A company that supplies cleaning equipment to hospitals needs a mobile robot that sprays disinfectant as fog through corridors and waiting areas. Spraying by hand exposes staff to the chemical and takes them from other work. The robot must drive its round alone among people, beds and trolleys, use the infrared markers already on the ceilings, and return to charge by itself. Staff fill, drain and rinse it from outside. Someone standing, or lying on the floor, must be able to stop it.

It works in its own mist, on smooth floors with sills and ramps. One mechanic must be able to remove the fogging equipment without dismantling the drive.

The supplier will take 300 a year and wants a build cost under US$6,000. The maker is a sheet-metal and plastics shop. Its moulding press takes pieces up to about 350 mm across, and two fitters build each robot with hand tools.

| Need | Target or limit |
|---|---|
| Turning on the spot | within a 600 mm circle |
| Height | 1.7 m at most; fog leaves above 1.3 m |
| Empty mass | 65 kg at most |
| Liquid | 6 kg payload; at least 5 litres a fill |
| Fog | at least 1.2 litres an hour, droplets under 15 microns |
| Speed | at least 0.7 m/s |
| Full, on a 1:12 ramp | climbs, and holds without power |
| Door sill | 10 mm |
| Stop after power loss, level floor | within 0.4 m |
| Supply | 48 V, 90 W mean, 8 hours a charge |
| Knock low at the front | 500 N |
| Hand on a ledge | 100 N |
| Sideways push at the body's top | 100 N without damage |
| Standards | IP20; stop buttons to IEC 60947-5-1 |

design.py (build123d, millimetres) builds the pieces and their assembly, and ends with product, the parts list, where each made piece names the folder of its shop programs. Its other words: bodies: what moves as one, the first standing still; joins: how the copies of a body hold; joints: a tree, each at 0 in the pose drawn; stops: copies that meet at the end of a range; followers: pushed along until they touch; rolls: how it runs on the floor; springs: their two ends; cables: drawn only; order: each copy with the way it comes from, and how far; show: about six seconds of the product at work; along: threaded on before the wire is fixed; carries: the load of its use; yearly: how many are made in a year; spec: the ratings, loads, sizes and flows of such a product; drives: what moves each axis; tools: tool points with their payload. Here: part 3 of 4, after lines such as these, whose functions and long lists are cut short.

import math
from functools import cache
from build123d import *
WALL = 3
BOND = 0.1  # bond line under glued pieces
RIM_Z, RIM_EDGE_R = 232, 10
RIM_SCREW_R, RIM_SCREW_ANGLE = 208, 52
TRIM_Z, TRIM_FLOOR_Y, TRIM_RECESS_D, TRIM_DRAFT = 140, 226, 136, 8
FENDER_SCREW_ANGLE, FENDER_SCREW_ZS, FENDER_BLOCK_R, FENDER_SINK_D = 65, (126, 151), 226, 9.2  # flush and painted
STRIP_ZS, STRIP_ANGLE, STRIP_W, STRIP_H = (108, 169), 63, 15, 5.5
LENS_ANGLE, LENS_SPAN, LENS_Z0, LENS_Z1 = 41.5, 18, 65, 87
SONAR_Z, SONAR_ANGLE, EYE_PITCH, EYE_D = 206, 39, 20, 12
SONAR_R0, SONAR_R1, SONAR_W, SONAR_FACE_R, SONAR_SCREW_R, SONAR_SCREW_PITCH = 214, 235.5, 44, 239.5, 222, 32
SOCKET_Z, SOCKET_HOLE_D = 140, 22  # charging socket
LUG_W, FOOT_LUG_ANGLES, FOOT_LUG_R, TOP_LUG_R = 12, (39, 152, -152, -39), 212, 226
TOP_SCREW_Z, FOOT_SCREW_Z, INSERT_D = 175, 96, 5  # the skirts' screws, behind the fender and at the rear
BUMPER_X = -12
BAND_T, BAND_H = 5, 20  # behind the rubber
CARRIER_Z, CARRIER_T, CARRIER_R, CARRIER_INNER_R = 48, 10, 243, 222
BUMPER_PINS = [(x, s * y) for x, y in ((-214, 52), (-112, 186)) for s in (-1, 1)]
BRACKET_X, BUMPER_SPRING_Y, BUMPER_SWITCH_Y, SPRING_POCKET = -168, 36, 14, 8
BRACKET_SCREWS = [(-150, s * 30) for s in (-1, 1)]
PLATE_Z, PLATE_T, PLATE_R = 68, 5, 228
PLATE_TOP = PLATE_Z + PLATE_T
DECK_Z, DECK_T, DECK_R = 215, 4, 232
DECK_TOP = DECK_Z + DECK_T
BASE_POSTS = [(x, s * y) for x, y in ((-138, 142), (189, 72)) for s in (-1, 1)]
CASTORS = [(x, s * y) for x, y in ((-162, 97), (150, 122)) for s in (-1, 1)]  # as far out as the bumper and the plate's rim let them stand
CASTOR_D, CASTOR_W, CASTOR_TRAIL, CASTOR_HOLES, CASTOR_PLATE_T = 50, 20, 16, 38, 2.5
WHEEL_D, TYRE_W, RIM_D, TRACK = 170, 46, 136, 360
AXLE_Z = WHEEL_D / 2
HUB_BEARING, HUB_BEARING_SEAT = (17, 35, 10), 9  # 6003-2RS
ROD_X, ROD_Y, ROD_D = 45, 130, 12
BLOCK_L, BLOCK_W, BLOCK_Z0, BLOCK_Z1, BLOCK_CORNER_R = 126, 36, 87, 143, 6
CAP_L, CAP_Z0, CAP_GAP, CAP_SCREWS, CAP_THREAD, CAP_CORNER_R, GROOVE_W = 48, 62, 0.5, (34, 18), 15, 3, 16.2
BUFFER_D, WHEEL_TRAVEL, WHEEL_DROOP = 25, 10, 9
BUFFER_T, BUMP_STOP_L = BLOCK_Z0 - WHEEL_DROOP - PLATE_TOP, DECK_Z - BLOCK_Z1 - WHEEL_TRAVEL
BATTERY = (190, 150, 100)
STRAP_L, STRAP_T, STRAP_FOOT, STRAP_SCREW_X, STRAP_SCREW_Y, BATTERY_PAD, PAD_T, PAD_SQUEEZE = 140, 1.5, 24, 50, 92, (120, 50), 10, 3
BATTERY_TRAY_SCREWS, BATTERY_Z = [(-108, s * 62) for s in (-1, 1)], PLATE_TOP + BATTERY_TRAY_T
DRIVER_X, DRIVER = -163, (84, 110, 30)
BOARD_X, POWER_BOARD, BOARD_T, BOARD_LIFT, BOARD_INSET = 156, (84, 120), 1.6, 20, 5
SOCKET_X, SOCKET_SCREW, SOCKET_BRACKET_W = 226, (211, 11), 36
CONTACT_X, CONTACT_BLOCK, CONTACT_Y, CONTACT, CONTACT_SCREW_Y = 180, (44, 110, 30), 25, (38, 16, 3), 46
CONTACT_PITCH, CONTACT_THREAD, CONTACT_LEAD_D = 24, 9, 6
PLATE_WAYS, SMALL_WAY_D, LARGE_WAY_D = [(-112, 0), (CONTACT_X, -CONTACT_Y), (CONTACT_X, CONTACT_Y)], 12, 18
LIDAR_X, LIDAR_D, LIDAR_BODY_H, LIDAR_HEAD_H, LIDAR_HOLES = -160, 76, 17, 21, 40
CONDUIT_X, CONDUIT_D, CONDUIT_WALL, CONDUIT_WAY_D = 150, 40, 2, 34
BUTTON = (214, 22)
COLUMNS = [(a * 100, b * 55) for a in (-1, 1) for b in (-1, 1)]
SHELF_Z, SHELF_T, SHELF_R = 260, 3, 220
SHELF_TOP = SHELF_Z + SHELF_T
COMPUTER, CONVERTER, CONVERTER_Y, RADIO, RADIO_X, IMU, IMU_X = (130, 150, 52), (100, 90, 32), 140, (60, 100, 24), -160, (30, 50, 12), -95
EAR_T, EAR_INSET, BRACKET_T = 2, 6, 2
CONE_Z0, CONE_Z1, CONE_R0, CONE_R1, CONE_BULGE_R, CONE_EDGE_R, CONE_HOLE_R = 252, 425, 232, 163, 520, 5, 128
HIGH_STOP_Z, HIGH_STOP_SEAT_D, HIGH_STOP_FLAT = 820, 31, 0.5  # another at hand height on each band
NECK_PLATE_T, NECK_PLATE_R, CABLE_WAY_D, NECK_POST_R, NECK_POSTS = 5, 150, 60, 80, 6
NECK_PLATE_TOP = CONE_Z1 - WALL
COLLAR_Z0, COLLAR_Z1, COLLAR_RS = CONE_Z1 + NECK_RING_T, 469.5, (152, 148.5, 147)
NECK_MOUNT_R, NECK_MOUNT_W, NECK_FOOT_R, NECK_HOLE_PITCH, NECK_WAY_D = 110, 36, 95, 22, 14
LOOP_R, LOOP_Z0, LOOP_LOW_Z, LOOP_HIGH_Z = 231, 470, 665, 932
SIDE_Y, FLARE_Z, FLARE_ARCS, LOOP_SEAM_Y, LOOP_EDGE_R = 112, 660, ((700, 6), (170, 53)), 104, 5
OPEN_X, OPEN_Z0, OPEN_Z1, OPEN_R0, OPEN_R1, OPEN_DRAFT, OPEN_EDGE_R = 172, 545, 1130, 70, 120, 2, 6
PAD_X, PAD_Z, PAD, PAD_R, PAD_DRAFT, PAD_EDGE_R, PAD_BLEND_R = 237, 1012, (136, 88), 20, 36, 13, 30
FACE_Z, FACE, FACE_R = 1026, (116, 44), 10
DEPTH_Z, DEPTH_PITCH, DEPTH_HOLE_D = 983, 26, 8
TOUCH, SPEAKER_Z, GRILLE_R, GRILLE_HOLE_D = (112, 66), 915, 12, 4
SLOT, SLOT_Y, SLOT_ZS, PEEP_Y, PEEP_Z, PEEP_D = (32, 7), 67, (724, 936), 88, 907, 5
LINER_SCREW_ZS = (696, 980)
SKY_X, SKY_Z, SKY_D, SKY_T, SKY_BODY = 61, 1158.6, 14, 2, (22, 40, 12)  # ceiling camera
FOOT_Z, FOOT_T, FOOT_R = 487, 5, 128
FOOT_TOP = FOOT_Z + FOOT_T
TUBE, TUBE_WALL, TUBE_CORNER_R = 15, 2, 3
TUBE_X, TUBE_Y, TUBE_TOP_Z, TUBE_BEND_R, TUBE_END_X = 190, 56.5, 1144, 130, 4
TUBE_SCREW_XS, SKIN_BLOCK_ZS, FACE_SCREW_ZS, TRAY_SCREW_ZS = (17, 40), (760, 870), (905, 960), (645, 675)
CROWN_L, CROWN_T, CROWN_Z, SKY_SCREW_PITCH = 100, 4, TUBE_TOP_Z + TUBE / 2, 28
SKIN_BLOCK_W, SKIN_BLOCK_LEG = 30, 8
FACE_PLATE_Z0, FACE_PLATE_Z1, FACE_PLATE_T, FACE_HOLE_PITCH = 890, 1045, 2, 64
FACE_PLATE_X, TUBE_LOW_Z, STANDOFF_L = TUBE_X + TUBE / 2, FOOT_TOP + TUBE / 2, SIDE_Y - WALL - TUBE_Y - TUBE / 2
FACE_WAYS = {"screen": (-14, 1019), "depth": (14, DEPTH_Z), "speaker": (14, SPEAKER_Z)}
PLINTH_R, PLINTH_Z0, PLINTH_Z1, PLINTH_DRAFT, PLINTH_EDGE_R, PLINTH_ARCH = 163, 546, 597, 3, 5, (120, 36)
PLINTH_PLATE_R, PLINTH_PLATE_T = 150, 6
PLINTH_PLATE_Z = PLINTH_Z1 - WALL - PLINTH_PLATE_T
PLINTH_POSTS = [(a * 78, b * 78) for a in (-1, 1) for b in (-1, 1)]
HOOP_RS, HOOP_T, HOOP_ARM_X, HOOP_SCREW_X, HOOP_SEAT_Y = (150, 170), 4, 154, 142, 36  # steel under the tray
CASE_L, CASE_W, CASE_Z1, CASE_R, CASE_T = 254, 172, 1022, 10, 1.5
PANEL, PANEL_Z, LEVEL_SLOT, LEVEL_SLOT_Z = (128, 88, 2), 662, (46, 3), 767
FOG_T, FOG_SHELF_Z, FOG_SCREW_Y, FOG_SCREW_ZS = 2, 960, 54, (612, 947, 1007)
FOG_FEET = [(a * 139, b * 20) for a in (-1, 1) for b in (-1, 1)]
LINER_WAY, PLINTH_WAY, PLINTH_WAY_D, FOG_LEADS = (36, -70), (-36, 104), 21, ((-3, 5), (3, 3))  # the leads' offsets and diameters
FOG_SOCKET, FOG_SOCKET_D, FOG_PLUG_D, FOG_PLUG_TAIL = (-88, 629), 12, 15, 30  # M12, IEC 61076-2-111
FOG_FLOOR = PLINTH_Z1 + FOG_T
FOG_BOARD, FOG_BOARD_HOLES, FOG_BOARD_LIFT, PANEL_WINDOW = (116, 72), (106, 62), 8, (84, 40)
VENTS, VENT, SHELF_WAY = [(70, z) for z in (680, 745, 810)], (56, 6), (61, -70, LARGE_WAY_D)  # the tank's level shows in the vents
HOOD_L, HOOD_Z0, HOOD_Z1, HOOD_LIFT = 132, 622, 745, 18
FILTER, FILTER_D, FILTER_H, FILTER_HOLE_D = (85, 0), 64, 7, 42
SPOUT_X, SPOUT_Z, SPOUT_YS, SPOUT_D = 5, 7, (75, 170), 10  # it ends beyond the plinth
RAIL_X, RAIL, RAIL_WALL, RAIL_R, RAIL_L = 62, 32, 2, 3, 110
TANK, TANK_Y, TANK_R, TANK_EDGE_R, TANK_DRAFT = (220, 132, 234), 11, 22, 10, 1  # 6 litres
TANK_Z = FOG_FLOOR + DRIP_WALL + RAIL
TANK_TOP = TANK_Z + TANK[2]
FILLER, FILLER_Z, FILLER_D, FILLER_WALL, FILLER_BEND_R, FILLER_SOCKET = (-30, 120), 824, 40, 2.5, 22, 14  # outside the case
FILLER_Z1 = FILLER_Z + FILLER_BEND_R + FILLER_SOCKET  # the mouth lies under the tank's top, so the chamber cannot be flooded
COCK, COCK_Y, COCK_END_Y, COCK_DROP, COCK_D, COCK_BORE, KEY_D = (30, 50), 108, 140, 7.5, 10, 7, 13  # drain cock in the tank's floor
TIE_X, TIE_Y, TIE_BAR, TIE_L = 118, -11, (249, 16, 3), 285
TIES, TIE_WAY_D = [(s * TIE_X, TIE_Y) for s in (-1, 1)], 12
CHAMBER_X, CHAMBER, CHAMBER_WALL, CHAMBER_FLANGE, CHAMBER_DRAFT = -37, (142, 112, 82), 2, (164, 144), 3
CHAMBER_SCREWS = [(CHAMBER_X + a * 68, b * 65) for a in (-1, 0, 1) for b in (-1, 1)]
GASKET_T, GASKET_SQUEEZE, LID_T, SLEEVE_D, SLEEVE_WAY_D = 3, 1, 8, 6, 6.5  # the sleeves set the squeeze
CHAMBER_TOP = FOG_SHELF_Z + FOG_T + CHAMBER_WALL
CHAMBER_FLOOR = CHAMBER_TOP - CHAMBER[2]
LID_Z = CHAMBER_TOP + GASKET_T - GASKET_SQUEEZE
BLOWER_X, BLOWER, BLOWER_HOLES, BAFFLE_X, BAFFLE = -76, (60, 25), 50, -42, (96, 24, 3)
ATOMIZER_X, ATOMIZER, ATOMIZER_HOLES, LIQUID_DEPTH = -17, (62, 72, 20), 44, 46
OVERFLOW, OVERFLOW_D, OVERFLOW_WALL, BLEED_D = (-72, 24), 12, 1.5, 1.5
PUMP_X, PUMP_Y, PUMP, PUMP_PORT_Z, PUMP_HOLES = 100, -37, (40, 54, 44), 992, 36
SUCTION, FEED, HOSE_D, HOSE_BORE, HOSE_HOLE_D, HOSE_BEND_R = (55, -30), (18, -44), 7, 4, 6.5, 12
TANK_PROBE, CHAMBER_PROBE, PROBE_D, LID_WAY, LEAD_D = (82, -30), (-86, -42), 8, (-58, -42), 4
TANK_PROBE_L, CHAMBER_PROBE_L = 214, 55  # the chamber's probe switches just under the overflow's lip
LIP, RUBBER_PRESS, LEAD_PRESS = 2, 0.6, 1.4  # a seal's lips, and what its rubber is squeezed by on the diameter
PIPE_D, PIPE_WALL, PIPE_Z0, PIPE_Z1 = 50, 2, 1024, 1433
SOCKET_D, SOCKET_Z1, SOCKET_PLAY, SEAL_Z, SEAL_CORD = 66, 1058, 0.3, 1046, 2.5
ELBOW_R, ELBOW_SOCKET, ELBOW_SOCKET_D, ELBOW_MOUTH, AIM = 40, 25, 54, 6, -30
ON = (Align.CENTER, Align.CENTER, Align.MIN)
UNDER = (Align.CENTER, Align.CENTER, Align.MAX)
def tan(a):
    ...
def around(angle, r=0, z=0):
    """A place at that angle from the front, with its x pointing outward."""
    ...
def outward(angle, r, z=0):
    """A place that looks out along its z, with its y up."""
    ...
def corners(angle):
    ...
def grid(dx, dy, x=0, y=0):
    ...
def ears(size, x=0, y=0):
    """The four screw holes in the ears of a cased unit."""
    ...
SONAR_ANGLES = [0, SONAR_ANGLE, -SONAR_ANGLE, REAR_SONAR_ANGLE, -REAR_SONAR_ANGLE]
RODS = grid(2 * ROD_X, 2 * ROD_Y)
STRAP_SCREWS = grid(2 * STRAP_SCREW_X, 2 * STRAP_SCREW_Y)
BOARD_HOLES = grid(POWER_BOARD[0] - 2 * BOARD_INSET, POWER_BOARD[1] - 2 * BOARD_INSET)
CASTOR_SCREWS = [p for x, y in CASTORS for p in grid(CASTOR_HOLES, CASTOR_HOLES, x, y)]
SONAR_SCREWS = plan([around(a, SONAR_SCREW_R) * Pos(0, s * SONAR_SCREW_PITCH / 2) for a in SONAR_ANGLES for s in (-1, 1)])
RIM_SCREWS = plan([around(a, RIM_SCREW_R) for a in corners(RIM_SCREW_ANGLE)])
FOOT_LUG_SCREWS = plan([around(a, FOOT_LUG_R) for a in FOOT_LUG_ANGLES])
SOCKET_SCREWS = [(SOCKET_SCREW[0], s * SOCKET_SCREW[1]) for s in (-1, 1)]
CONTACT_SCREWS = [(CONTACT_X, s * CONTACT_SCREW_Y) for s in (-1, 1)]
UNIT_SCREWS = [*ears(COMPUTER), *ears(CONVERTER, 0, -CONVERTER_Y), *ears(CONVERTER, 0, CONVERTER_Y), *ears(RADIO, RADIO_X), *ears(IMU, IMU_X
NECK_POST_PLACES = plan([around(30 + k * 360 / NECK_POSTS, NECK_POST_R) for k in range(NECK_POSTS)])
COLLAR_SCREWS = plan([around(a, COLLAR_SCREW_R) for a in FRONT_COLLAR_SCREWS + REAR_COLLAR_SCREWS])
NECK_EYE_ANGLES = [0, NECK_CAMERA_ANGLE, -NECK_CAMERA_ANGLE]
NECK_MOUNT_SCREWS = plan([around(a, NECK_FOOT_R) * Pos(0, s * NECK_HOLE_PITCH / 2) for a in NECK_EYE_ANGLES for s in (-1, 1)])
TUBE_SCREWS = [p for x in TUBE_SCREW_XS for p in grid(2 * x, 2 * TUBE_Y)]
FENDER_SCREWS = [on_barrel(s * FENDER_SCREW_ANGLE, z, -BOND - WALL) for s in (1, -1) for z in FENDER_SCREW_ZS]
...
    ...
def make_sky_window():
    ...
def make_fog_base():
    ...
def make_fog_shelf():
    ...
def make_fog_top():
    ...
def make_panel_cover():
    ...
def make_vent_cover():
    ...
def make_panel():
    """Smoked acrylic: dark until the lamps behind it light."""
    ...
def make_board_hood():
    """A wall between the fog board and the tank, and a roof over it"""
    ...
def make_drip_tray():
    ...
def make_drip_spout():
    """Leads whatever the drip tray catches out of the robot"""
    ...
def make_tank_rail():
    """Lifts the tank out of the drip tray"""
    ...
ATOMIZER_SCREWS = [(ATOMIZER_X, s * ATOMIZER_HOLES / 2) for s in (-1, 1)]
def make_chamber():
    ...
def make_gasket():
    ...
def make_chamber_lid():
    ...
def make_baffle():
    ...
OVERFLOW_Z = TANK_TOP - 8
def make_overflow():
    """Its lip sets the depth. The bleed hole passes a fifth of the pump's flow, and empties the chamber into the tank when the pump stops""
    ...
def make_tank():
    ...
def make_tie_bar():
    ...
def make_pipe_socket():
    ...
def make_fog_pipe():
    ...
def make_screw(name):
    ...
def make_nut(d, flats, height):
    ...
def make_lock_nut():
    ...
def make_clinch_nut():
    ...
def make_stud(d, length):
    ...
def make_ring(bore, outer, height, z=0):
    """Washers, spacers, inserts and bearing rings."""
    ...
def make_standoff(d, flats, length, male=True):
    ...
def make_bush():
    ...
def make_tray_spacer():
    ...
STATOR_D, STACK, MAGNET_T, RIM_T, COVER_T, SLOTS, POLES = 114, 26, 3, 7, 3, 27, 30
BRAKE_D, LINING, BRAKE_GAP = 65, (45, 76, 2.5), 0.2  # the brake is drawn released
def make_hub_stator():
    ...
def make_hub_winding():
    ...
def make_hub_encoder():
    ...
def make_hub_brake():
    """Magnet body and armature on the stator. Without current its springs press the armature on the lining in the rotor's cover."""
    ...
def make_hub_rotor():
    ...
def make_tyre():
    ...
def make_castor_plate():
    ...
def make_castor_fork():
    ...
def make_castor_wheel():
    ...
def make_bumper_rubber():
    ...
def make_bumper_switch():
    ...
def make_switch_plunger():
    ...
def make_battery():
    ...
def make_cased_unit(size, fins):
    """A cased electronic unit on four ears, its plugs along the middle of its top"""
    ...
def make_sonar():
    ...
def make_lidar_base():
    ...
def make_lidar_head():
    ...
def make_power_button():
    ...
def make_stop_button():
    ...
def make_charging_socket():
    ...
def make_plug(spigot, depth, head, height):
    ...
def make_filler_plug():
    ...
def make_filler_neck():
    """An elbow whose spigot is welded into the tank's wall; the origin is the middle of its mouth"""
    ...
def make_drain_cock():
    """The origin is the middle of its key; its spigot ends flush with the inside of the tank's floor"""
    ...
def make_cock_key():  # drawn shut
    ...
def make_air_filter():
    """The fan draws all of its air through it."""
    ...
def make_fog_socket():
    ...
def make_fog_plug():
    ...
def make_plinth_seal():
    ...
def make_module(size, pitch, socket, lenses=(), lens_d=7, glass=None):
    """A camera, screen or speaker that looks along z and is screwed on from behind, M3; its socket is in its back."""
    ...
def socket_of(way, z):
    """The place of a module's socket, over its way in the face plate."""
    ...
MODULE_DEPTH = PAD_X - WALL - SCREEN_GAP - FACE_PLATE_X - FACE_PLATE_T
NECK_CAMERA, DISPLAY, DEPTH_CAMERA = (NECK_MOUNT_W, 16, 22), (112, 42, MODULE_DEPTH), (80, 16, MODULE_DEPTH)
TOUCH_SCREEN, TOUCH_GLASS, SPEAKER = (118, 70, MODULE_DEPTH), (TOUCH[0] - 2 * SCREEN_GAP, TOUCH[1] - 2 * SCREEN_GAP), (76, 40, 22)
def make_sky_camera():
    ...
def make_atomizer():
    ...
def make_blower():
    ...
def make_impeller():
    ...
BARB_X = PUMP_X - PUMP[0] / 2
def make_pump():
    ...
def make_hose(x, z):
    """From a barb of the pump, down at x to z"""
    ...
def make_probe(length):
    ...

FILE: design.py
@cache
def make_cable_bush(d, length):
    with BuildPart() as bush:
        Cylinder(d / 2 + 1.5, 1.5, align=ON)
        Cylinder((d + RUBBER_PRESS) / 2, length, align=UNDER)
        Cylinder(d / 2 - 1, 2 * length + 3, mode=Mode.SUBTRACT)
    return bush.part


@cache
def make_wall_seal(hole, passing, wall, press=RUBBER_PRESS):
    """A two-lipped grommet that is squeezed between a hole and what passes through it; z = 0 is the wall's top"""
    with BuildPart() as seal:
        Cylinder((hole + press) / 2, wall, align=UNDER)
        Cylinder(hole / 2 + LIP, LIP, align=ON)
        with Locations((0, 0, -wall)):
            Cone(hole / 2, hole / 2 + LIP / 2, LIP, align=UNDER)
        if passing:
            Cylinder(passing / 2, 2 * (wall + LIP), mode=Mode.SUBTRACT)
    return seal.part


@cache
def make_pipe_seal():
    with BuildPart() as seal:
        Torus((PIPE_D + SEAL_CORD) / 2, SEAL_CORD / 2)
    return seal.part


@cache
def make_elbow():
    with BuildPart() as elbow:
        with BuildSketch():
            Circle(PIPE_D / 2 + 0.5)
            Circle(PIPE_D / 2 - PIPE_WALL, mode=Mode.SUBTRACT)
        revolve(axis=Axis((ELBOW_R, 0, 0), (0, 1, 0)), revolution_arc=90)
        for place, length, bore in ((Rot(180, 0, 0), ELBOW_SOCKET, PIPE_D + BOND), (Pos(ELBOW_R, 0, ELBOW_R) * Rot(0, 90, 0), ELBOW_MOUTH, PIPE_D - 2 * PIPE_WALL)):
            with BuildSketch(Plane(place)):
                Circle(ELBOW_SOCKET_D / 2)
                Circle(bore / 2, mode=Mode.SUBTRACT)
            extrude(amount=length)
    return elbow.part


# ---------------------------------------------------------------- where every copy stands

HERE, FLIP = Location(), Rot(180, 0, 0)
SIDES = [HERE, Rot(0, 0, 180)]
TO_LEFT, TO_RIGHT, TO_FRONT, TO_REAR = Rot(90, 0, 0), Rot(-90, 0, 0), Rot(0, -90, 0), Rot(0, 90, 0)


def at(points, z, turn=HERE):
    return [Pos(p[0], p[1], z) * turn for p in points]


def each(outer, *inner):
    return [a * b for a in outer for b in inner]


HUBS = each(SIDES, Pos(0, -TRACK / 2, AXLE_Z) * TO_RIGHT)
BLOCKS = each(SIDES, Pos(0, -ROD_Y, AXLE_Z))
TRIMS = each(SIDES, Pos(0, -TRIM_FLOOR_Y, TRIM_Z) * TO_LEFT)
SWITCHES = [Pos(BRACKET_X + BRACKET_T, s * BUMPER_SWITCH_Y, BUMPER_Z) * TO_FRONT for s in (-1, 1)]
SOCKET, BUTTON_SEAT = Pos(SOCKET_X, 0, SOCKET_Z) * TO_REAR, Pos(*BUTTON, RIM_Z)
CONTACT_Z, BOARD_Z = PLATE_Z - CONTACT_BLOCK[2], PLATE_TOP + BOARD_LIFT
POWER_BOARD_SCREWS = [(BOARD_X + x, y) for x, y in BOARD_HOLES]
NECK_EYES = [neck_seat(a) for a in NECK_EYE_ANGLES]
STOP_SEATS = each(SIDES, STOP_SEAT, outward(180, LOOP_R - HIGH_STOP_FLAT, HIGH_STOP_Z))  # low and high at the rear, then at the front
FRONT, REAR = outward(0, FACE_PLATE_X), outward(180, FACE_PLATE_X)
MODULES = {"Display": FRONT * Pos(0, FACE_Z), "Depth camera": FRONT * Pos(0, DEPTH_Z), "Touch screen": REAR * Pos(0, PAD_Z), "Speaker": REAR * Pos(0, SPEAKER_Z)}
UPRIGHTS = each(SIDES[::-1], Pos(0, -TUBE_Y), Pos(0, TUBE_Y))
FLANKS = [side * turn for side in SIDES[::-1] for turn in (HERE, FLIP)]  # the outer side of each upright
SPACER_SEATS = [Pos(0, 0, z) * flank * Pos(TRAY_BRACKET_X, TUBE_Y) * TO_REAR for flank in FLANKS for z in TRAY_SCREW_ZS]
FOG_SOCKET_SEAT, COCK_SEAT = Pos(FOG_SOCKET[0], CASE_W / 2, FOG_SOCKET[1]) * TO_RIGHT, Pos(COCK[0], COCK_Y, TANK_Z - COCK_DROP)
FOG_BOARD_SEAT = Pos(0, -CASE_W / 2, PANEL_Z) * TO_RIGHT
LID_TOP, FOG_SHELF_TOP = LID_Z + LID_T, FOG_SHELF_Z + FOG_T
COVER_SEATS = each(SIDES, *[Pos(s * CASE_L / 2, -FOG_SCREW_Y, z) * Rot(0, s * 90, 0) for z in FOG_SCREW_ZS for s in (-1, 1)])
BARBS = [Pos(BARB_X - 3, p[1], PUMP_PORT_Z) * TO_FRONT for p in (SUCTION, FEED)]
WASHER_T, SEAL_WASHER_T, PANEL_NUT_T = 5, 1, 3  # the pins' washers keep their screws' tips out of the battery tray's way


def on_flanks(zs, y):
    return [Pos(0, 0, z) * flank * Pos(TUBE_X, y) * TO_RIGHT for flank in FLANKS for z in zs]


def slot_places():
    for side in SIDES:
        for s in (-1, 1):
            for z in SLOT_ZS:
                yield side * Pos(s * (OPEN_X + SLOT_Y * tan(OPEN_DRAFT)), -SLOT_Y, z) * Rot(0, 0, s * OPEN_DRAFT) * outward(90 + s * 90, 0)


SCREWS = {
    "Castor screw": "ISO7380 M5x8", "Plate screw": "ISO4762 M6x16", "Deck screw": "ISO4762 M6x16", "Cap screw": "ISO4762 M6x35", "Pin screw": "ISO4762 M5x30",
    "Bumper bracket screw": "ISO4762 M4x6", "Battery tray screw": "ISO7380 M5x8", "Strap screw": "ISO7380 M5x8", "Driver screw": "ISO4762 M4x6",
    "Power board screw": "ISO4762 M3x6", "Contact block screw": "ISO7380 M4x35", "Contact screw": "ISO10642 M3x10", "Socket bracket screw": "ISO4762 M4x6",
    "Sonar screw": "ISO4762 M3x10", "Lidar screw": "ISO4762 M3x10", "Lug screw": "ISO4762 M4x10", "Trim screw": "ISO7380 M3x10",
    "Fender screw": "ISO10642 M4x16", "Rim screw": "ISO7380 M4x20", "Slot post screw": "ISO4762 M6x16", "Unit screw": "ISO4762 M4x8",
    "Column stud": "ISO4026 M6x25", "Column screw": "ISO4762 M6x16", "Neck post screw": "ISO4762 M6x16", "Neck mount screw": "ISO4762 M4x6",
    "Neck camera screw": "ISO7380 M3x8", "Collar screw": "ISO4762 M4x16", "Foot plate screw": "ISO4762 M6x16", "Plinth post screw": "ISO4762 M6x16",
    "Upright screw": "ISO4762 M5x8", "Crown screw": "ISO4762 M4x6", "Sky camera screw": "ISO4762 M3x16", "Face plate screw": "ISO7380 M4x20",
    "Module screw": "ISO7380 M3x8", "Skin screw": "ISO4762 M4x25", "Standoff screw": "ISO4762 M4x25", "Liner screw": "ISO7380 M4x10",
    "Plinth plate screw": "ISO10642 M6x16", "Hoop screw": "ISO7380 M5x10", "Fog foot screw": "ISO4762 M5x12", "Tie rod": f"ROD M4x{TIE_L}",
    "Atomizer screw": "ISO4762 M4x10", "Lid screw": "ISO7380 M4x16", "Blower screw": "ISO4762 M4x35", "Pump screw": "ISO7380 M3x8",
    "Cover screw": "ISO7380 M4x6", "Hood screw": "ISO7380 M3x6", "Skirt screw": "ISO10642 M4x12", "Tray bracket screw": "ISO7380 M4x35",
}

PLACES = {
    # chassis
    "Bottom plate": [Pos(0, 0, PLATE_Z)],
    "Castor plate": at(CASTORS, 0),
    "Castor fork": at(CASTORS, 0),
    "Castor wheel": at([(x + CASTOR_TRAIL, y) for x, y in CASTORS], CASTOR_D / 2, TO_LEFT),
    "Castor screw": at(CASTOR_SCREWS, PLATE_Z - CASTOR_PLATE_T, FLIP),
    "Base post": at(BASE_POSTS, PLATE_TOP),
    "Plate screw": at(BASE_POSTS + RODS, PLATE_Z, FLIP),
    "Deck": [Pos(0, 0, DECK_Z)],
    "Deck screw": at(BASE_POSTS + RODS, DECK_TOP),
    "Plate bush": at(PLATE_WAYS[:1], PLATE_Z, FLIP) + at(PLATE_WAYS[1:], PLATE_TOP),
    "Deck bush": [Pos(LIDAR_X, 0, DECK_Z) * FLIP],
    # drive units
    "Hub stator": HUBS,
    "Hub winding": each(HUBS, Pos(0, 0, STACK / 2), FLIP * Pos(0, 0, STACK / 2)),
    "Hub encoder": each(HUBS, Pos(0, 0, 4)),
    "Hub brake": each(HUBS, FLIP),
    "Hub lining": each(HUBS, FLIP * Pos(0, 0, TYRE_W / 2 - COVER_T - LINING[2])),
    "Hub inner ring": each(HUBS, Pos(0, 0, HUB_BEARING_SEAT), FLIP * Pos(0, 0, HUB_BEARING_SEAT)),
    "Hub outer ring": each(HUBS, Pos(0, 0, HUB_BEARING_SEAT), FLIP * Pos(0, 0, HUB_BEARING_SEAT)),
    "Hub rotor": HUBS,
    "Tyre": HUBS,
    "Wheel block": BLOCKS,
    "Axle cap": BLOCKS,
    "Cap screw": each(BLOCKS, *at(grid(*CAP_SCREWS), CAP_Z0 - AXLE_Z, FLIP)),
    "Bush": each(BLOCKS, *at(beside(0, 2 * ROD_X), BLOCK_Z1 - AXLE_Z), *at(beside(0, 2 * ROD_X), BLOCK_Z0 - AXLE_Z, FLIP)),
    "Guide rod": at(RODS, PLATE_TOP),
    "Buffer": at(RODS, PLATE_TOP),
    "Bump stop": at(RODS, DECK_Z - BUMP_STOP_L),
    "Wheel spring": at(RODS, BLOCK_Z1),
    # bumper
    "Bumper carrier": [Pos(0, 0, CARRIER_Z)],
    "Bumper band": [Pos(BUMPER_X, 0, CARRIER_Z - BAND_H / 2)],
    "Bumper rubber": [Pos(BUMPER_X, 0)],
    "Bumper pin": at(BUMPER_PINS, PIN_Z),
    "Pin washer": at(BUMPER_PINS, PIN_Z - WASHER_T),
    "Pin screw": at(BUMPER_PINS, PIN_Z - WASHER_T, FLIP),
    "Bumper bracket": [HERE],
    "Bumper bracket screw": at(BRACKET_SCREWS, PLATE_Z - BRACKET_T, FLIP),
    "Bumper spring": [Pos(BRACKET_X, s * BUMPER_SPRING_Y, BUMPER_Z) * TO_FRONT for s in (-1, 1)],
    "Spring stud": [Pos(BRACKET_X + BRACKET_T, s * BUMPER_SPRING_Y, BUMPER_Z) * TO_FRONT for s in (-1, 1)],
    "Bumper switch": SWITCHES,
    "Switch plunger": SWITCHES,
    "Switch nut": each(SWITCHES, Pos(0, 0, BRACKET_T)),
    # supply
    "Battery tray": [Pos(0, 0, PLATE_TOP)],
    "Battery tray screw": at(BATTERY_TRAY_SCREWS, BATTERY_Z),
    "Battery": [Pos(0, 0, BATTERY_Z)],
    "Battery pad": [Pos(0, 0, BATTERY_Z + BATTERY[2])],
    "Battery strap": [Pos(0, 0, PLATE_TOP)],
    "Strap screw": at(STRAP_SCREWS, PLATE_TOP + STRAP_T),
    "Motor driver": [Pos(DRIVER_X, 0, PLATE_TOP)],
    "Driver screw": at(ears(DRIVER, DRIVER_X), PLATE_TOP + EAR_T),
    "Power board": [Pos(BOARD_X, 0, BOARD_Z)],
    "Board standoff": at(POWER_BOARD_SCREWS, PLATE_TOP),
    "Power board screw": at(POWER_BOARD_SCREWS, BOARD_Z + BOARD_T),
    "Contact block": [Pos(CONTACT_X, 0, CONTACT_Z)],
    "Contact block screw": at(CONTACT_SCREWS, CONTACT_Z, FLIP),
    "Contact": at(PLATE_WAYS[1:], CONTACT_Z, FLIP),
    "Contact screw": at(grid(CONTACT_PITCH, 2 * CONTACT_Y, CONTACT_X), CONTACT_Z - CONTACT[2], FLIP),
    "Socket bracket": [HERE],

    "Socket bracket screw": at(SOCKET_SCREWS, PLATE_TOP + BRACKET_T),
    "Charging socket": [SOCKET],
    "Socket cap": [SOCKET * Pos(0, 0, 13)],
    "Power button": [BUTTON_SEAT],
    "Panel nut": [SOCKET * Pos(0, 0, -BRACKET_T - PANEL_NUT_T), BUTTON_SEAT * Pos(0, 0, -WALL - PANEL_NUT_T)],
    "Stop button": STOP_SEATS,
    "Stop nut": each(STOP_SEATS, Pos(0, 0, -WALL - 4)),
    # sensors of the base
    "Sonar": [around(a, SONAR_SCREW_R, DECK_Z) for a in SONAR_ANGLES],
    "Sonar screw": at(SONAR_SCREWS, DECK_TOP),
    "Sonar boot": [outward(a, SONAR_R1, SONAR_Z) for a in SONAR_ANGLES],
    "Lidar base": [Pos(LIDAR_X, 0, DECK_TOP)],
    "Lidar head": [Pos(LIDAR_X, 0, DECK_TOP + LIDAR_BODY_H + 0.4)],
    "Lidar screw": at(grid(LIDAR_HOLES, LIDAR_HOLES, LIDAR_X), DECK_Z, FLIP),
    # covers of the base
    "Left skirt": [HERE],
    "Right skirt": [HERE],
    "Top lug": [around(a) for a in corners(RIM_SCREW_ANGLE)],
    "Foot lug": [around(a) for a in FOOT_LUG_ANGLES],
    "Lug insert": at(FOOT_LUG_SCREWS, PLATE_TOP, FLIP),
    "Lug screw": at(FOOT_LUG_SCREWS, PLATE_Z, FLIP),
    "Skirt insert": each(SKIRT_SCREWS, Pos(0, 0, -WALL - BOND)),
    "Skirt screw": SKIRT_SCREWS,
    "Trim ring": TRIMS,
    "Trim disc": TRIMS,
    "Trim screw": each(TRIMS, *at([(x, z - TRIM_Z) for x, z in TRIM_SCREWS], -WALL, FLIP)),
    "Lens": [around(a) for a in corners(LENS_ANGLE)],
    "Fender": [HERE],
    "Fender block": [around(s * FENDER_SCREW_ANGLE) for s in (1, -1)],
    "Fender screw": FENDER_SCREWS,
    "Lower strip": [HERE],
    "Upper strip": [HERE],
    "Top rim": [HERE],
    "Rim screw": at(RIM_SCREWS, RIM_Z),
    # cone and neck
    "Slot post": at(COLUMNS, DECK_TOP),
    "Slot post screw": at(COLUMNS, DECK_Z, FLIP),
    "Conduit": [Pos(CONDUIT_X, 0, DECK_TOP)],
    "Conduit bush": [Pos(CONDUIT_X, 0, DECK_Z) * FLIP, Pos(CONDUIT_X, 0, SHELF_TOP)],
    "Shelf": [Pos(0, 0, SHELF_Z)],
    "Computer": [Pos(0, 0, SHELF_TOP)],
    "Logic converter": [Pos(0, -CONVERTER_Y, SHELF_TOP)],
    "Fog converter": [Pos(0, CONVERTER_Y, SHELF_TOP)],
    "Radio": [Pos(RADIO_X, 0, SHELF_TOP)],
    "Inertial sensor": [Pos(IMU_X, 0, SHELF_TOP)],
    "Unit nut": at(UNIT_SCREWS, SHELF_Z, FLIP),
    "Unit screw": at(UNIT_SCREWS, SHELF_TOP + EAR_T),
    "Column stud": at(COLUMNS, SHELF_TOP + 11),
    "Column": at(COLUMNS, SHELF_TOP),
    "Neck plate": [Pos(0, 0, NECK_PLATE_TOP - NECK_PLATE_T)],
    "Neck bush": [Pos(0, 0, NECK_PLATE_TOP), Pos(0, 0, FOOT_TOP)],
    "Column screw": at(COLUMNS, NECK_PLATE_TOP),
    "Neck post": at(NECK_POST_PLACES, NECK_PLATE_TOP),
    "Neck post screw": at(NECK_POST_PLACES, NECK_PLATE_TOP - NECK_PLATE_T, FLIP),
    "Cone": [HERE],
    "Neck ring": [Pos(0, 0, CONE_Z1)],
    "Neck mount": [around(a, 0, NECK_PLATE_TOP) for a in NECK_EYE_ANGLES],
    "Neck mount screw": at(NECK_MOUNT_SCREWS, NECK_PLATE_TOP + BRACKET_T),
    "Neck camera": NECK_EYES,
    "Neck camera screw": each(NECK_EYES, *at(beside(0, NECK_HOLE_PITCH), -BRACKET_T, FLIP)),
    "Front collar": [HERE],
    "Rear collar": [HERE],
    "Collar screw": at(COLLAR_SCREWS, COLLAR_Z0 + WALL),
    # frame of the loop
    "Foot plate": [Pos(0, 0, FOOT_Z)],
    "Foot plate screw": at(NECK_POST_PLACES, FOOT_TOP),
    "Plinth post screw": at(PLINTH_POSTS, FOOT_Z, FLIP),
    "Upright": UPRIGHTS,
    "Upright screw": at(TUBE_SCREWS, FOOT_TOP + TUBE_WALL),
    "Crown plate": [Pos(0, 0, CROWN_Z)],
    "Crown screw": at(TUBE_SCREWS, CROWN_Z - TUBE_WALL, FLIP),
    "Sky camera": [Pos(SKY_X, 0, CROWN_Z)],
    "Sky camera screw": at(SKY_SCREWS, CROWN_Z - SKY_BODY[2], FLIP),
    "Face plate": [FRONT, REAR],
    "Face plate screw": each([FRONT, REAR], *at([p for z in FACE_SCREW_ZS for p in beside(z, 2 * TUBE_Y)], FACE_PLATE_T)),
    "Face bush": [side * Pos(*FACE_WAYS[way]) * FLIP for side, ways in ((FRONT, ("screen", "depth")), (REAR, ("screen", "speaker"))) for way in ways],
    "Display": [MODULES["Display"] * Pos(0, 0, FACE_PLATE_T)],
    "Depth camera": [MODULES["Depth camera"] * Pos(0, 0, FACE_PLATE_T)],
    "Touch screen": [MODULES["Touch screen"] * Pos(0, 0, FACE_PLATE_T)],
    "Screen gasket": [MODULES["Touch screen"] * Pos(0, 0, FACE_PLATE_T + MODULE_DEPTH)],
    "Speaker": [MODULES["Speaker"] * Pos(0, 0, FACE_PLATE_T)],
    "Module screw": each(MODULES.values(), *at(beside(0), 0, FLIP)),
    # covers of the loop
    "Front skin": [HERE],
    "Rear skin": [SIDES[1]],
    "Face window": [outward(0, PAD_X - WALL, FACE_Z)],
    "Sky window": [Pos(SKY_X, 0, SKY_Z)],
    "Skin block": [Pos(0, 0, z) * flank for flank in FLANKS for z in SKIN_BLOCK_ZS],
    "Skin screw": on_flanks(SKIN_BLOCK_ZS, TUBE_Y + TUBE / 2 + SKIN_BLOCK_LEG),
    "Liner standoff": on_flanks(LINER_SCREW_ZS, TUBE_Y + TUBE / 2),
    "Standoff screw": each(on_flanks(LINER_SCREW_ZS, TUBE_Y - TUBE / 2), FLIP),
    "Liner": SIDES,
    "Liner screw": on_flanks(LINER_SCREW_ZS, SIDE_Y),
    "Slot window": list(slot_places()),
    "Plinth post": at(PLINTH_POSTS, FOOT_TOP),
    "Plinth plate": [Pos(0, 0, PLINTH_PLATE_Z)],
    "Plinth plate screw": at(PLINTH_POSTS, PLINTH_PLATE_Z + PLINTH_PLATE_T),
    "Plinth": [HERE],
    "Plinth seal": at([PLINTH_WAY], PLINTH_Z1),
    "Tray bracket": [Pos(0, 0, TRAY_BRACKET_Z) * flank for flank in FLANKS],
    "Tray spacer": SPACER_SEATS,
    "Tray bracket screw": each(SPACER_SEATS, Pos(0, 0, -HOOP_T) * FLIP),
    "Tray hoop": SIDES,
    "Hoop screw": each(SIDES, *[Pos(s * HOOP_SCREW_X, -HOOP_SEAT_Y - HOOP_T, z) * TO_LEFT for s in (-1, 1) for z in TRAY_SCREW_ZS]),
    "Tray": SIDES,
    # fog unit
    "Fog base": [HERE],
    "Fog foot screw": at(FOG_FEET, FOG_FLOOR),
    "Drip tray": [Pos(0, 0, FOG_FLOOR)],
    "Drip spout": [Pos(SPOUT_X, SPOUT_YS[0], FOG_FLOOR + SPOUT_Z) * TO_RIGHT],
    "Tank rail": at(beside(TANK_Y - RAIL_L / 2, 2 * RAIL_X), TANK_Z - RAIL / 2, TO_RIGHT),
    "Tank": [Pos(0, TANK_Y, TANK_Z)],
    "Filler neck": [Pos(*FILLER, FILLER_Z1)],
    "Drain cock": [COCK_SEAT],
    "Cock key": [COCK_SEAT],
    "Overflow seal": at([OVERFLOW], TANK_TOP),
    "Tank seal": at([TANK_PROBE], TANK_TOP),
    "Tank probe": at([TANK_PROBE], TANK_TOP + LIP),
    "Filler plug": [Pos(*FILLER, FILLER_Z1)],
    "Rod nut": at(TIES, PLINTH_Z1, FLIP),
    "Tie rod": at(TIES, PLINTH_Z1 - 2 + TIE_L),
    "Tie bar": [Pos(0, TIE_Y, TANK_TOP)],
    "Jam nut": at(TIES, FOG_FLOOR),
    "Tie nut": at(TIES, TANK_TOP + TIE_BAR[2]),
    "Fog shelf": [HERE],
    "Chamber": [Pos(CHAMBER_X, 0, CHAMBER_TOP)],
    "Overflow": [Pos(*OVERFLOW, OVERFLOW_Z)],
    "Atomizer": [Pos(ATOMIZER_X, 0, CHAMBER_FLOOR)],
    "Sealing washer": at(ATOMIZER_SCREWS, CHAMBER_FLOOR - CHAMBER_WALL, FLIP),
    "Atomizer screw": at(ATOMIZER_SCREWS, CHAMBER_FLOOR - CHAMBER_WALL - SEAL_WASHER_T, FLIP),
    "Gasket": [Pos(CHAMBER_X, 0, CHAMBER_TOP)],
    "Chamber lid": [Pos(0, 0, LID_Z)],
    "Lid sleeve": at(CHAMBER_SCREWS, FOG_SHELF_TOP),
    "Lid nut": at(CHAMBER_SCREWS, FOG_SHELF_Z, FLIP),
    "Lid screw": at(CHAMBER_SCREWS, LID_TOP),
    "Baffle": [outward(180, BAFFLE_X, LID_Z)],
    "Lid seal": at([CHAMBER_PROBE], LID_TOP),
    "Lead seal": at([LID_WAY], LID_TOP),
    "Chamber probe": at([CHAMBER_PROBE], LID_TOP + LIP),
    "Blower": [Pos(BLOWER_X, 0, LID_TOP)],
    "Impeller": [Pos(BLOWER_X, 0, LID_TOP)],
    "Blower screw": at(grid(BLOWER_HOLES, BLOWER_HOLES, BLOWER_X), LID_TOP + BLOWER[1]),
    "Pump": [Pos(PUMP_X, PUMP_Y, FOG_SHELF_TOP)],
    "Pump screw": at([(PUMP_X, PUMP_Y + s * PUMP_HOLES / 2) for s in (-1, 1)], FOG_SHELF_Z, FLIP),
    "Suction hose": [Pos(0, SUCTION[1])],
    "Feed hose": [Pos(0, FEED[1])],
    "Hose clip": BARBS,
    "Pipe socket": [Pos(0, 0, LID_Z)],
    "Pipe seal": [Pos(0, 0, SEAL_Z)],
    "Fog top": [HERE],
    "Air filter": at([FILTER], CASE_Z1),
    "Panel cover": [HERE],
    "Vent cover": [SIDES[1]],
    "Fog socket": [FOG_SOCKET_SEAT],
    "Fog socket nut": [FOG_SOCKET_SEAT * Pos(0, 0, -CASE_T - PANEL_NUT_T)],
    "Fog plug": [FOG_SOCKET_SEAT],
    "Cover screw": COVER_SEATS,
    "Cover nut": each(COVER_SEATS, Pos(0, 0, -CASE_T - FOG_T) * FLIP),
    "Cover standoff": each([FOG_BOARD_SEAT], *at(grid(*FOG_BOARD_HOLES), 0)),
    "Fog board": [FOG_BOARD_SEAT * Pos(0, 0, FOG_BOARD_LIFT)],
    "Hood standoff": each([FOG_BOARD_SEAT], *at(grid(*FOG_BOARD_HOLES), FOG_BOARD_LIFT + BOARD_T)),
    "Board hood": [HERE],
    "Hood screw": each([FOG_BOARD_SEAT], *at(grid(*FOG_BOARD_HOLES), FOG_BOARD_LIFT + BOARD_T + HOOD_LIFT + CASE_T)),
    "Panel": [Pos(0, -CASE_W / 2, PANEL_Z) * TO_LEFT],
    "Fog bush": at([SHELF_WAY], FOG_SHELF_TOP),
    "Fog pipe": [Pos(0, 0, PIPE_Z0)],
    "Elbow": [Pos(0, 0, PIPE_Z1) * Rot(0, 0, AIM)],
}

if __name__ == "__main__":
    assembly = Compound(children=[
        *[place * make_bottom_plate() for place in PLACES["Bottom plate"]],  # Bottom plate
        *[place * make_castor_plate() for place in PLACES["Castor plate"]],  # Castor plate
        *[place * make_castor_fork() for place in PLACES["Castor fork"]],  # Castor fork
        *[place * make_castor_wheel() for place in PLACES["Castor wheel"]],  # Castor wheel
        *[place * make_screw(SCREWS["Castor screw"]) for place in PLACES["Castor screw"]],  # Castor screw
        *[place * make_post("Base post") for place in PLACES["Base post"]],  # Base post
        *[place * make_screw(SCREWS["Plate screw"]) for place in PLACES["Plate screw"]],  # Plate screw
        *[place * make_deck() for place in PLACES["Deck"]],  # Deck
        *[place * make_screw(SCREWS["Deck screw"]) for place in PLACES["Deck screw"]],  # Deck screw
        *[place * make_cable_bush(SMALL_WAY_D, PLATE_T) for place in PLACES["Plate bush"]],  # Plate bush
        *[place * make_cable_bush(SMALL_WAY_D, DECK_T) for place in PLACES["Deck bush"]],  # Deck bush
        *[place * make_hub_stator() for place in PLACES["Hub stator"]],  # Hub stator
        *[place * make_hub_winding() for place in PLACES["Hub winding"]],  # Hub winding
        *[place * make_hub_encoder() for place in PLACES["Hub encoder"]],  # Hub encoder
        *[place * make_hub_brake() for place in PLACES["Hub brake"]],  # Hub brake
        *[place * make_ring(*LINING) for place in PLACES["Hub lining"]],  # Hub lining
        *[place * make_ring(HUB_BEARING[0], 22.8, HUB_BEARING[2]) for place in PLACES["Hub inner ring"]],  # Hub inner ring
        *[place * make_ring(22.9, *HUB_BEARING[1:]) for place in PLACES["Hub outer ring"]],  # Hub outer ring
        *[place * make_hub_rotor() for place in PLACES["Hub rotor"]],  # Hub rotor
        *[place * make_tyre() for place in PLACES["Tyre"]],  # Tyre
        *[place * make_wheel_block() for place in PLACES["Wheel block"]],  # Wheel block
        *[place * make_axle_cap() for place in PLACES["Axle cap"]],  # Axle cap
        *[place * make_screw(SCREWS["Cap screw"]) for place in PLACES["Cap screw"]],  # Cap screw
        *[place * make_bush() for place in PLACES["Bush"]],  # Bush
        *[place * make_guide_rod() for place in PLACES["Guide rod"]],  # Guide rod
        *[place * make_ring(ROD_D - RUBBER_PRESS, BUFFER_D, BUFFER_T) for place in PLACES["Buffer"]],  # Buffer
        *[place * make_ring(ROD_D - RUBBER_PRESS, BUFFER_D, BUMP_STOP_L) for place in PLACES["Bump stop"]],  # Bump stop
        *[place * make_wheel_spring() for place in PLACES["Wheel spring"]],  # Wheel spring
        *[place * make_bumper_carrier() for place in PLACES["Bumper carrier"]],  # Bumper carrier
        *[place * make_bumper_band() for place in PLACES["Bumper band"]],  # Bumper band
        *[place * make_bumper_rubber() for place in PLACES["Bumper rubber"]],  # Bumper rubber
        *[place * make_bumper_pin() for place in PLACES["Bumper pin"]],  # Bumper pin
        *[place * make_ring(5.3, 15, WASHER_T) for place in PLACES["Pin washer"]],  # Pin washer
        *[place * make_screw(SCREWS["Pin screw"]) for place in PLACES["Pin screw"]],  # Pin screw
        *[place * make_bumper_bracket() for place in PLACES["Bumper bracket"]],  # Bumper bracket
        *[place * make_screw(SCREWS["Bumper bracket screw"]) for place in PLACES["Bumper bracket screw"]],  # Bumper bracket screw
        *[place * make_bumper_spring() for place in PLACES["Bumper spring"]],  # Bumper spring
        *[place * make_stud(4, 16) for place in PLACES["Spring stud"]],  # Spring stud
        *[place * make_bumper_switch() for place in PLACES["Bumper switch"]],  # Bumper switch
        *[place * make_switch_plunger() for place in PLACES["Switch plunger"]],  # Switch plunger
        *[place * make_nut(8, 13, 4) for place in PLACES["Switch nut"]],  # Switch nut
        *[place * make_battery_tray() for place in PLACES["Battery tray"]],  # Battery tray
        *[place * make_screw(SCREWS["Battery tray screw"]) for place in PLACES["Battery tray screw"]],  # Battery tray screw
        *[place * make_battery() for place in PLACES["Battery"]],  # Battery
        *[place * make_battery_pad() for place in PLACES["Battery pad"]],  # Battery pad
        *[place * make_battery_strap() for place in PLACES["Battery strap"]],  # Battery strap
        *[place * make_screw(SCREWS["Strap screw"]) for place in PLACES["Strap screw"]],  # Strap screw
        *[place * make_cased_unit(DRIVER, 2) for place in PLACES["Motor driver"]],  # Motor driver
        *[place * make_screw(SCREWS["Driver screw"]) for place in PLACES["Driver screw"]],  # Driver screw
        *[place * make_power_board() for place in PLACES["Power board"]],  # Power board
        *[place * make_standoff(3, 5.5, BOARD_LIFT) for place in PLACES["Board standoff"]],  # Board standoff
        *[place * make_screw(SCREWS["Power board screw"]) for place in PLACES["Power board screw"]],  # Power board screw
        *[place * make_contact_block() for place in PLACES["Contact block"]],  # Contact block
        *[place * make_screw(SCREWS["Contact block screw"]) for place in PLACES["Contact block screw"]],  # Contact block screw
        *[place * make_contact() for place in PLACES["Contact"]],  # Contact
        *[place * make_screw(SCREWS["Contact screw"]) for place in PLACES["Contact screw"]],  # Contact screw
        *[place * make_socket_bracket() for place in PLACES["Socket bracket"]],  # Socket bracket
        *[place * make_screw(SCREWS["Socket bracket screw"]) for place in PLACES["Socket bracket screw"]],  # Socket bracket screw
        *[place * make_charging_socket() for place in PLACES["Charging socket"]],  # Charging socket
        *[place * make_plug(12 + RUBBER_PRESS, 8, 20, 5) for place in PLACES["Socket cap"]],  # Socket cap
        *[place * make_power_button() for place in PLACES["Power button"]],  # Power button
        *[place * make_nut(16, 19, PANEL_NUT_T) for place in PLACES["Panel nut"]],  # Panel nut
        *[place * make_stop_button() for place in PLACES["Stop button"]],  # Stop button
        *[place * make_nut(22, 27, 4) for place in PLACES["Stop nut"]],  # Stop nut
        *[place * make_sonar() for place in PLACES["Sonar"]],  # Sonar
        *[place * make_screw(SCREWS["Sonar screw"]) for place in PLACES["Sonar screw"]],  # Sonar screw
        *[place * make_sonar_boot() for place in PLACES["Sonar boot"]],  # Sonar boot
        *[place * make_lidar_base() for place in PLACES["Lidar base"]],  # Lidar base
        *[place * make_lidar_head() for place in PLACES["Lidar head"]],  # Lidar head
        *[place * make_screw(SCREWS["Lidar screw"]) for place in PLACES["Lidar screw"]],  # Lidar screw
        *[place * make_left_skirt() for place in PLACES["Left skirt"]],  # Left skirt
        *[place * make_right_skirt() for place in PLACES["Right skirt"]],  # Right skirt
        *[place * make_top_lug() for place in PLACES["Top lug"]],  # Top lug
        *[place * make_foot_lug() for place in PLACES["Foot lug"]],  # Foot lug
        *[place * make_ring(4, INSERT_D, 6, -6) for place in PLACES["Lug insert"]],  # Lug insert
        *[place * make_screw(SCREWS["Lug screw"]) for place in PLACES["Lug screw"]],  # Lug screw
        *[place * make_ring(4, INSERT_D, 6, -6) for place in PLACES["Skirt insert"]],  # Skirt insert
        *[place * make_screw(SCREWS["Skirt screw"]) for place in PLACES["Skirt screw"]],  # Skirt screw
        *[place * make_trim_ring() for place in PLACES["Trim ring"]],  # Trim ring
        *[place * make_trim_disc() for place in PLACES["Trim disc"]],  # Trim disc
        *[place * make_screw(SCREWS["Trim screw"]) for place in PLACES["Trim screw"]],  # Trim screw
        *[place * make_lens() for place in PLACES["Lens"]],  # Lens
        *[place * make_fender() for place in PLACES["Fender"]],  # Fender
        *[place * make_fender_block() for place in PLACES["Fender block"]],  # Fender block
        *[place * make_screw(SCREWS["Fender screw"]) for place in PLACES["Fender screw"]],  # Fender screw
        *[place * make_contact_strip(STRIP_ZS[0]) for place in PLACES["Lower strip"]],  # Lower strip
        *[place * make_contact_strip(STRIP_ZS[1]) for place in PLACES["Upper strip"]],  # Upper strip
        *[place * make_top_rim() for place in PLACES["Top rim"]],  # Top rim
        *[place * make_screw(SCREWS["Rim screw"]) for place in PLACES["Rim screw"]],  # Rim screw
        *[place * make_post("Slot post") for place in PLACES["Slot post"]],  # Slot post
        *[place * make_screw(SCREWS["Slot post screw"]) for place in PLACES["Slot post screw"]],  # Slot post screw
        *[place * make_conduit() for place in PLACES["Conduit"]],  # Conduit
        *[place * make_cable_bush(CONDUIT_WAY_D, SHELF_T) for place in PLACES["Conduit bush"]],  # Conduit bush
        *[place * make_shelf() for place in PLACES["Shelf"]],  # Shelf
        *[place * make_cased_unit(COMPUTER, 4) for place in PLACES["Computer"]],  # Computer
        *[place * make_cased_unit(CONVERTER, 2) for place in PLACES["Logic converter"]],  # Logic converter
        *[place * make_cased_unit(CONVERTER, 2) for place in PLACES["Fog converter"]],  # Fog converter
        *[place * make_cased_unit(RADIO, 0) for place in PLACES["Radio"]],  # Radio
        *[place * make_cased_unit(IMU, 0) for place in PLACES["Inertial sensor"]],  # Inertial sensor
        *[place * make_clinch_nut() for place in PLACES["Unit nut"]],  # Unit nut
        *[place * make_screw(SCREWS["Unit screw"]) for place in PLACES["Unit screw"]],  # Unit screw
        *[place * make_screw(SCREWS["Column stud"]) for place in PLACES["Column stud"]],  # Column stud
        *[place * make_post("Column") for place in PLACES["Column"]],  # Column
        *[place * make_neck_plate() for place in PLACES["Neck plate"]],  # Neck plate
        *[place * make_cable_bush(CABLE_WAY_D, FOOT_T) for place in PLACES["Neck bush"]],  # Neck bush
        *[place * make_screw(SCREWS["Column screw"]) for place in PLACES["Column screw"]],  # Column screw
        *[place * make_post("Neck post") for place in PLACES["Neck post"]],  # Neck post
        *[place * make_screw(SCREWS["Neck post screw"]) for place in PLACES["Neck post screw"]],  # Neck post screw
        *[place * make_cone() for place in PLACES["Cone"]],  # Cone
        *[place * make_neck_ring() for place in PLACES["Neck ring"]],  # Neck ring
        *[place * make_neck_mount() for place in PLACES["Neck mount"]],  # Neck mount
        *[place * make_screw(SCREWS["Neck mount screw"]) for place in PLACES["Neck mount screw"]],  # Neck mount screw
        *[place * make_module(NECK_CAMERA, NECK_HOLE_PITCH, (0, 0), (0,), 12) for place in PLACES["Neck camera"]],  # Neck camera
        *[place * make_screw(SCREWS["Neck camera screw"]) for place in PLACES["Neck camera screw"]],  # Neck camera screw
        *[place * make_front_collar() for place in PLACES["Front collar"]],  # Front collar
        *[place * make_rear_collar() for place in PLACES["Rear collar"]],  # Rear collar
        *[place * make_screw(SCREWS["Collar screw"]) for place in PLACES["Collar screw"]],  # Collar screw
        *[place * make_foot_plate() for place in PLACES["Foot plate"]],  # Foot plate
        *[place * make_screw(SCREWS["Foot plate screw"]) for place in PLACES["Foot plate screw"]],  # Foot plate screw
        *[place * make_screw(SCREWS["Plinth post screw"]) for place in PLACES["Plinth post screw"]],  # Plinth post screw
        *[place * make_upright() for place in PLACES["Upright"]],  # Upright
        *[place * make_screw(SCREWS["Upright screw"]) for place in PLACES["Upright screw"]],  # Upright screw
        *[place * make_crown_plate() for place in PLACES["Crown plate"]],  # Crown plate
        *[place * make_screw(SCREWS["Crown screw"]) for place in PLACES["Crown screw"]],  # Crown screw
        *[place * make_sky_camera() for place in PLACES["Sky camera"]],  # Sky camera
        *[place * make_screw(SCREWS["Sky camera screw"]) for place in PLACES["Sky camera screw"]],  # Sky camera screw
        *[place * make_face_plate() for place in PLACES["Face plate"]],  # Face plate
        *[place * make_screw(SCREWS["Face plate screw"]) for place in PLACES["Face plate screw"]],  # Face plate screw
        *[place * make_cable_bush(LARGE_WAY_D, FACE_PLATE_T) for place in PLACES["Face bush"]],  # Face bush
        *[place * make_module(DISPLAY, FACE_HOLE_PITCH, socket_of("screen", FACE_Z)) for place in PLACES["Display"]],  # Display
        *[place * make_module(DEPTH_CAMERA, FACE_HOLE_PITCH, socket_of("depth", DEPTH_Z), (-DEPTH_PITCH, 0, DEPTH_PITCH)) for place in PLACES["Depth camera"]],  # Depth camera
        *[place * make_module(TOUCH_SCREEN, FACE_HOLE_PITCH, socket_of("screen", PAD_Z), glass=TOUCH_GLASS) for place in PLACES["Touch screen"]],  # Touch screen
        *[place * make_screen_gasket() for place in PLACES["Screen gasket"]],  # Screen gasket
        *[place * make_module(SPEAKER, FACE_HOLE_PITCH, socket_of("speaker", SPEAKER_Z)) for place in PLACES["Speaker"]],  # Speaker
        *[place * make_screw(SCREWS["Module screw"]) for place in PLACES["Module screw"]],  # Module screw
        *[place * make_front_skin() for place in PLACES["Front skin"]],  # Front skin
        *[place * make_rear_skin() for place in PLACES["Rear skin"]],  # Rear skin
        *[place * make_face_window() for place in PLACES["Face window"]],  # Face window
        *[place * make_sky_window() for place in PLACES["Sky window"]],  # Sky window
        *[place * make_skin_block() for place in PLACES["Skin block"]],  # Skin block
        *[place * make_screw(SCREWS["Skin screw"]) for place in PLACES["Skin screw"]],  # Skin screw
        *[place * make_standoff(4, 7, STANDOFF_L, male=False) for place in PLACES["Liner standoff"]],  # Liner standoff
        *[place * make_screw(SCREWS["Standoff screw"]) for place in PLACES["Standoff screw"]],  # Standoff screw
        *[place * make_liner() for place in PLACES["Liner"]],  # Liner
        *[place * make_screw(SCREWS["Liner screw"]) for place in PLACES["Liner screw"]],  # Liner screw
        *[place * make_slot_window() for place in PLACES["Slot window"]],  # Slot window
        *[place * make_post("Plinth post") for place in PLACES["Plinth post"]],  # Plinth post
        *[place * make_plinth_plate() for place in PLACES["Plinth plate"]],  # Plinth plate
        *[place * make_screw(SCREWS["Plinth plate screw"]) for place in PLACES["Plinth plate screw"]],  # Plinth plate screw
        *[place * make_plinth() for place in PLACES["Plinth"]],  # Plinth
        *[place * make_plinth_seal() for place in PLACES["Plinth seal"]],  # Plinth seal
        *[place * make_tray_bracket() for place in PLACES["Tray bracket"]],  # Tray bracket
        *[place * make_tray_spacer() for place in PLACES["Tray spacer"]],  # Tray spacer
        *[place * make_screw(SCREWS["Tray bracket screw"]) for place in PLACES["Tray bracket screw"]],  # Tray bracket screw
        *[place * make_tray_hoop() for place in PLACES["Tray hoop"]],  # Tray hoop
        *[place * make_screw(SCREWS["Hoop screw"]) for place in PLACES["Hoop screw"]],  # Hoop screw
        *[place * make_tray() for place in PLACES["Tray"]],  # Tray
        *[place * make_fog_base() for place in PLACES["Fog base"]],  # Fog base
        *[place * make_screw(SCREWS["Fog foot screw"]) for place in PLACES["Fog foot screw"]],  # Fog foot screw
        *[place * make_drip_tray() for place in PLACES["Drip tray"]],  # Drip tray
        *[place * make_drip_spout() for place in PLACES["Drip spout"]],  # Drip spout
        *[place * make_tank_rail() for place in PLACES["Tank rail"]],  # Tank rail
        *[place * make_tank() for place in PLACES["Tank"]],  # Tank

        *[place * make_filler_neck() for place in PLACES["Filler neck"]],  # Filler neck
        *[place * make_drain_cock() for place in PLACES["Drain cock"]],  # Drain cock
        *[place * make_cock_key() for place in PLACES["Cock key"]],  # Cock key
        *[place * make_wall_seal(LARGE_WAY_D, OVERFLOW_D - RUBBER_PRESS, WALL) for place in PLACES["Overflow seal"]],  # Overflow seal
        *[place * make_wall_seal(SMALL_WAY_D, PROBE_D - RUBBER_PRESS / 2, WALL) for place in PLACES["Tank seal"]],  # Tank seal
        *[place * make_probe(TANK_PROBE_L) for place in PLACES["Tank probe"]],  # Tank probe
        *[place * make_filler_plug() for place in PLACES["Filler plug"]],  # Filler plug
        *[place * make_clinch_nut() for place in PLACES["Rod nut"]],  # Rod nut
        *[place * make_screw(SCREWS["Tie rod"]) for place in PLACES["Tie rod"]],  # Tie rod
        *[place * make_tie_bar() for place in PLACES["Tie bar"]],  # Tie bar
        *[place * make_nut(4, 7, 3.2) for place in PLACES["Jam nut"]],  # Jam nut
        *[place * make_lock_nut() for place in PLACES["Tie nut"]],  # Tie nut
        *[place * make_fog_shelf() for place in PLACES["Fog shelf"]],  # Fog shelf
        *[place * make_chamber() for place in PLACES["Chamber"]],  # Chamber
        *[place * make_overflow() for place in PLACES["Overflow"]],  # Overflow
        *[place * make_atomizer() for place in PLACES["Atomizer"]],  # Atomizer
        *[place * make_ring(4.9, 8.6, SEAL_WASHER_T) for place in PLACES["Sealing washer"]],  # Sealing washer
        *[place * make_screw(SCREWS["Atomizer screw"]) for place in PLACES["Atomizer screw"]],  # Atomizer screw
        *[place * make_gasket() for place in PLACES["Gasket"]],  # Gasket
        *[place * make_chamber_lid() for place in PLACES["Chamber lid"]],  # Chamber lid
        *[place * make_ring(4.2, SLEEVE_D, LID_TOP - FOG_SHELF_TOP) for place in PLACES["Lid sleeve"]],  # Lid sleeve
        *[place * make_clinch_nut() for place in PLACES["Lid nut"]],  # Lid nut
        *[place * make_screw(SCREWS["Lid screw"]) for place in PLACES["Lid screw"]],  # Lid screw
        *[place * make_baffle() for place in PLACES["Baffle"]],  # Baffle
        *[place * make_wall_seal(SMALL_WAY_D, PROBE_D - RUBBER_PRESS / 2, LID_T) for place in PLACES["Lid seal"]],  # Lid seal
        *[place * make_wall_seal(SMALL_WAY_D, LEAD_D, LID_T, LEAD_PRESS) for place in PLACES["Lead seal"]],  # Lead seal
        *[place * make_probe(CHAMBER_PROBE_L) for place in PLACES["Chamber probe"]],  # Chamber probe
        *[place * make_blower() for place in PLACES["Blower"]],  # Blower
        *[place * make_impeller() for place in PLACES["Impeller"]],  # Impeller
        *[place * make_screw(SCREWS["Blower screw"]) for place in PLACES["Blower screw"]],  # Blower screw
        *[place * make_pump() for place in PLACES["Pump"]],  # Pump
        *[place * make_screw(SCREWS["Pump screw"]) for place in PLACES["Pump screw"]],  # Pump screw
        *[place * make_hose(SUCTION[0], TANK_Z + 8) for place in PLACES["Suction hose"]],  # Suction hose
        *[place * make_hose(FEED[0], LID_Z - 25) for place in PLACES["Feed hose"]],  # Feed hose
        *[place * make_ring(HOSE_D - 0.4, HOSE_D + 1, 4) for place in PLACES["Hose clip"]],  # Hose clip
        *[place * make_pipe_socket() for place in PLACES["Pipe socket"]],  # Pipe socket
        *[place * make_pipe_seal() for place in PLACES["Pipe seal"]],  # Pipe seal
        *[place * make_fog_top() for place in PLACES["Fog top"]],  # Fog top
        *[place * make_air_filter() for place in PLACES["Air filter"]],  # Air filter
        *[place * make_panel_cover() for place in PLACES["Panel cover"]],  # Panel cover
        *[place * make_vent_cover() for place in PLACES["Vent cover"]],  # Vent cover
        *[place * make_fog_socket() for place in PLACES["Fog socket"]],  # Fog socket
        *[place * make_nut(FOG_SOCKET_D, 15, PANEL_NUT_T) for place in PLACES["Fog socket nut"]],  # Fog socket nut
        *[place * make_fog_plug() for place in PLACES["Fog plug"]],  # Fog plug
        *[place * make_screw(SCREWS["Cover screw"]) for place in PLACES["Cover screw"]],  # Cover screw
        *[place * make_clinch_nut() for place in PLACES["Cover nut"]],  # Cover nut
        *[place * make_ring(3, 4.2, FOG_BOARD_LIFT) for place in PLACES["Cover standoff"]],  # Cover standoff
        *[place * make_fog_board() for place in PLACES["Fog board"]],  # Fog board
        *[place * make_standoff(3, 5.5, HOOD_LIFT) for place in PLACES["Hood standoff"]],  # Hood standoff
        *[place * make_board_hood() for place in PLACES["Board hood"]],  # Board hood
        *[place * make_screw(SCREWS["Hood screw"]) for place in PLACES["Hood screw"]],  # Hood screw
        *[place * make_panel() for place in PLACES["Panel"]],  # Panel
        *[place * make_cable_bush(LARGE_WAY_D, FOG_T) for place in PLACES["Fog bush"]],  # Fog bush
        *[place * make_fog_pipe() for place in PLACES["Fog pipe"]],  # Fog pipe
        *[place * make_elbow() for place in PLACES["Elbow"]],  # Elbow
    ])


# ---------------------------------------------------------------- the product

ALUMINIUM, SHEET_ALUMINIUM, STEEL, SHEET_STEEL, STAINLESS = "aluminium 6061-T6", "aluminium 5052-H32", "mild steel S235", "steel DC01", "stainless steel 304"
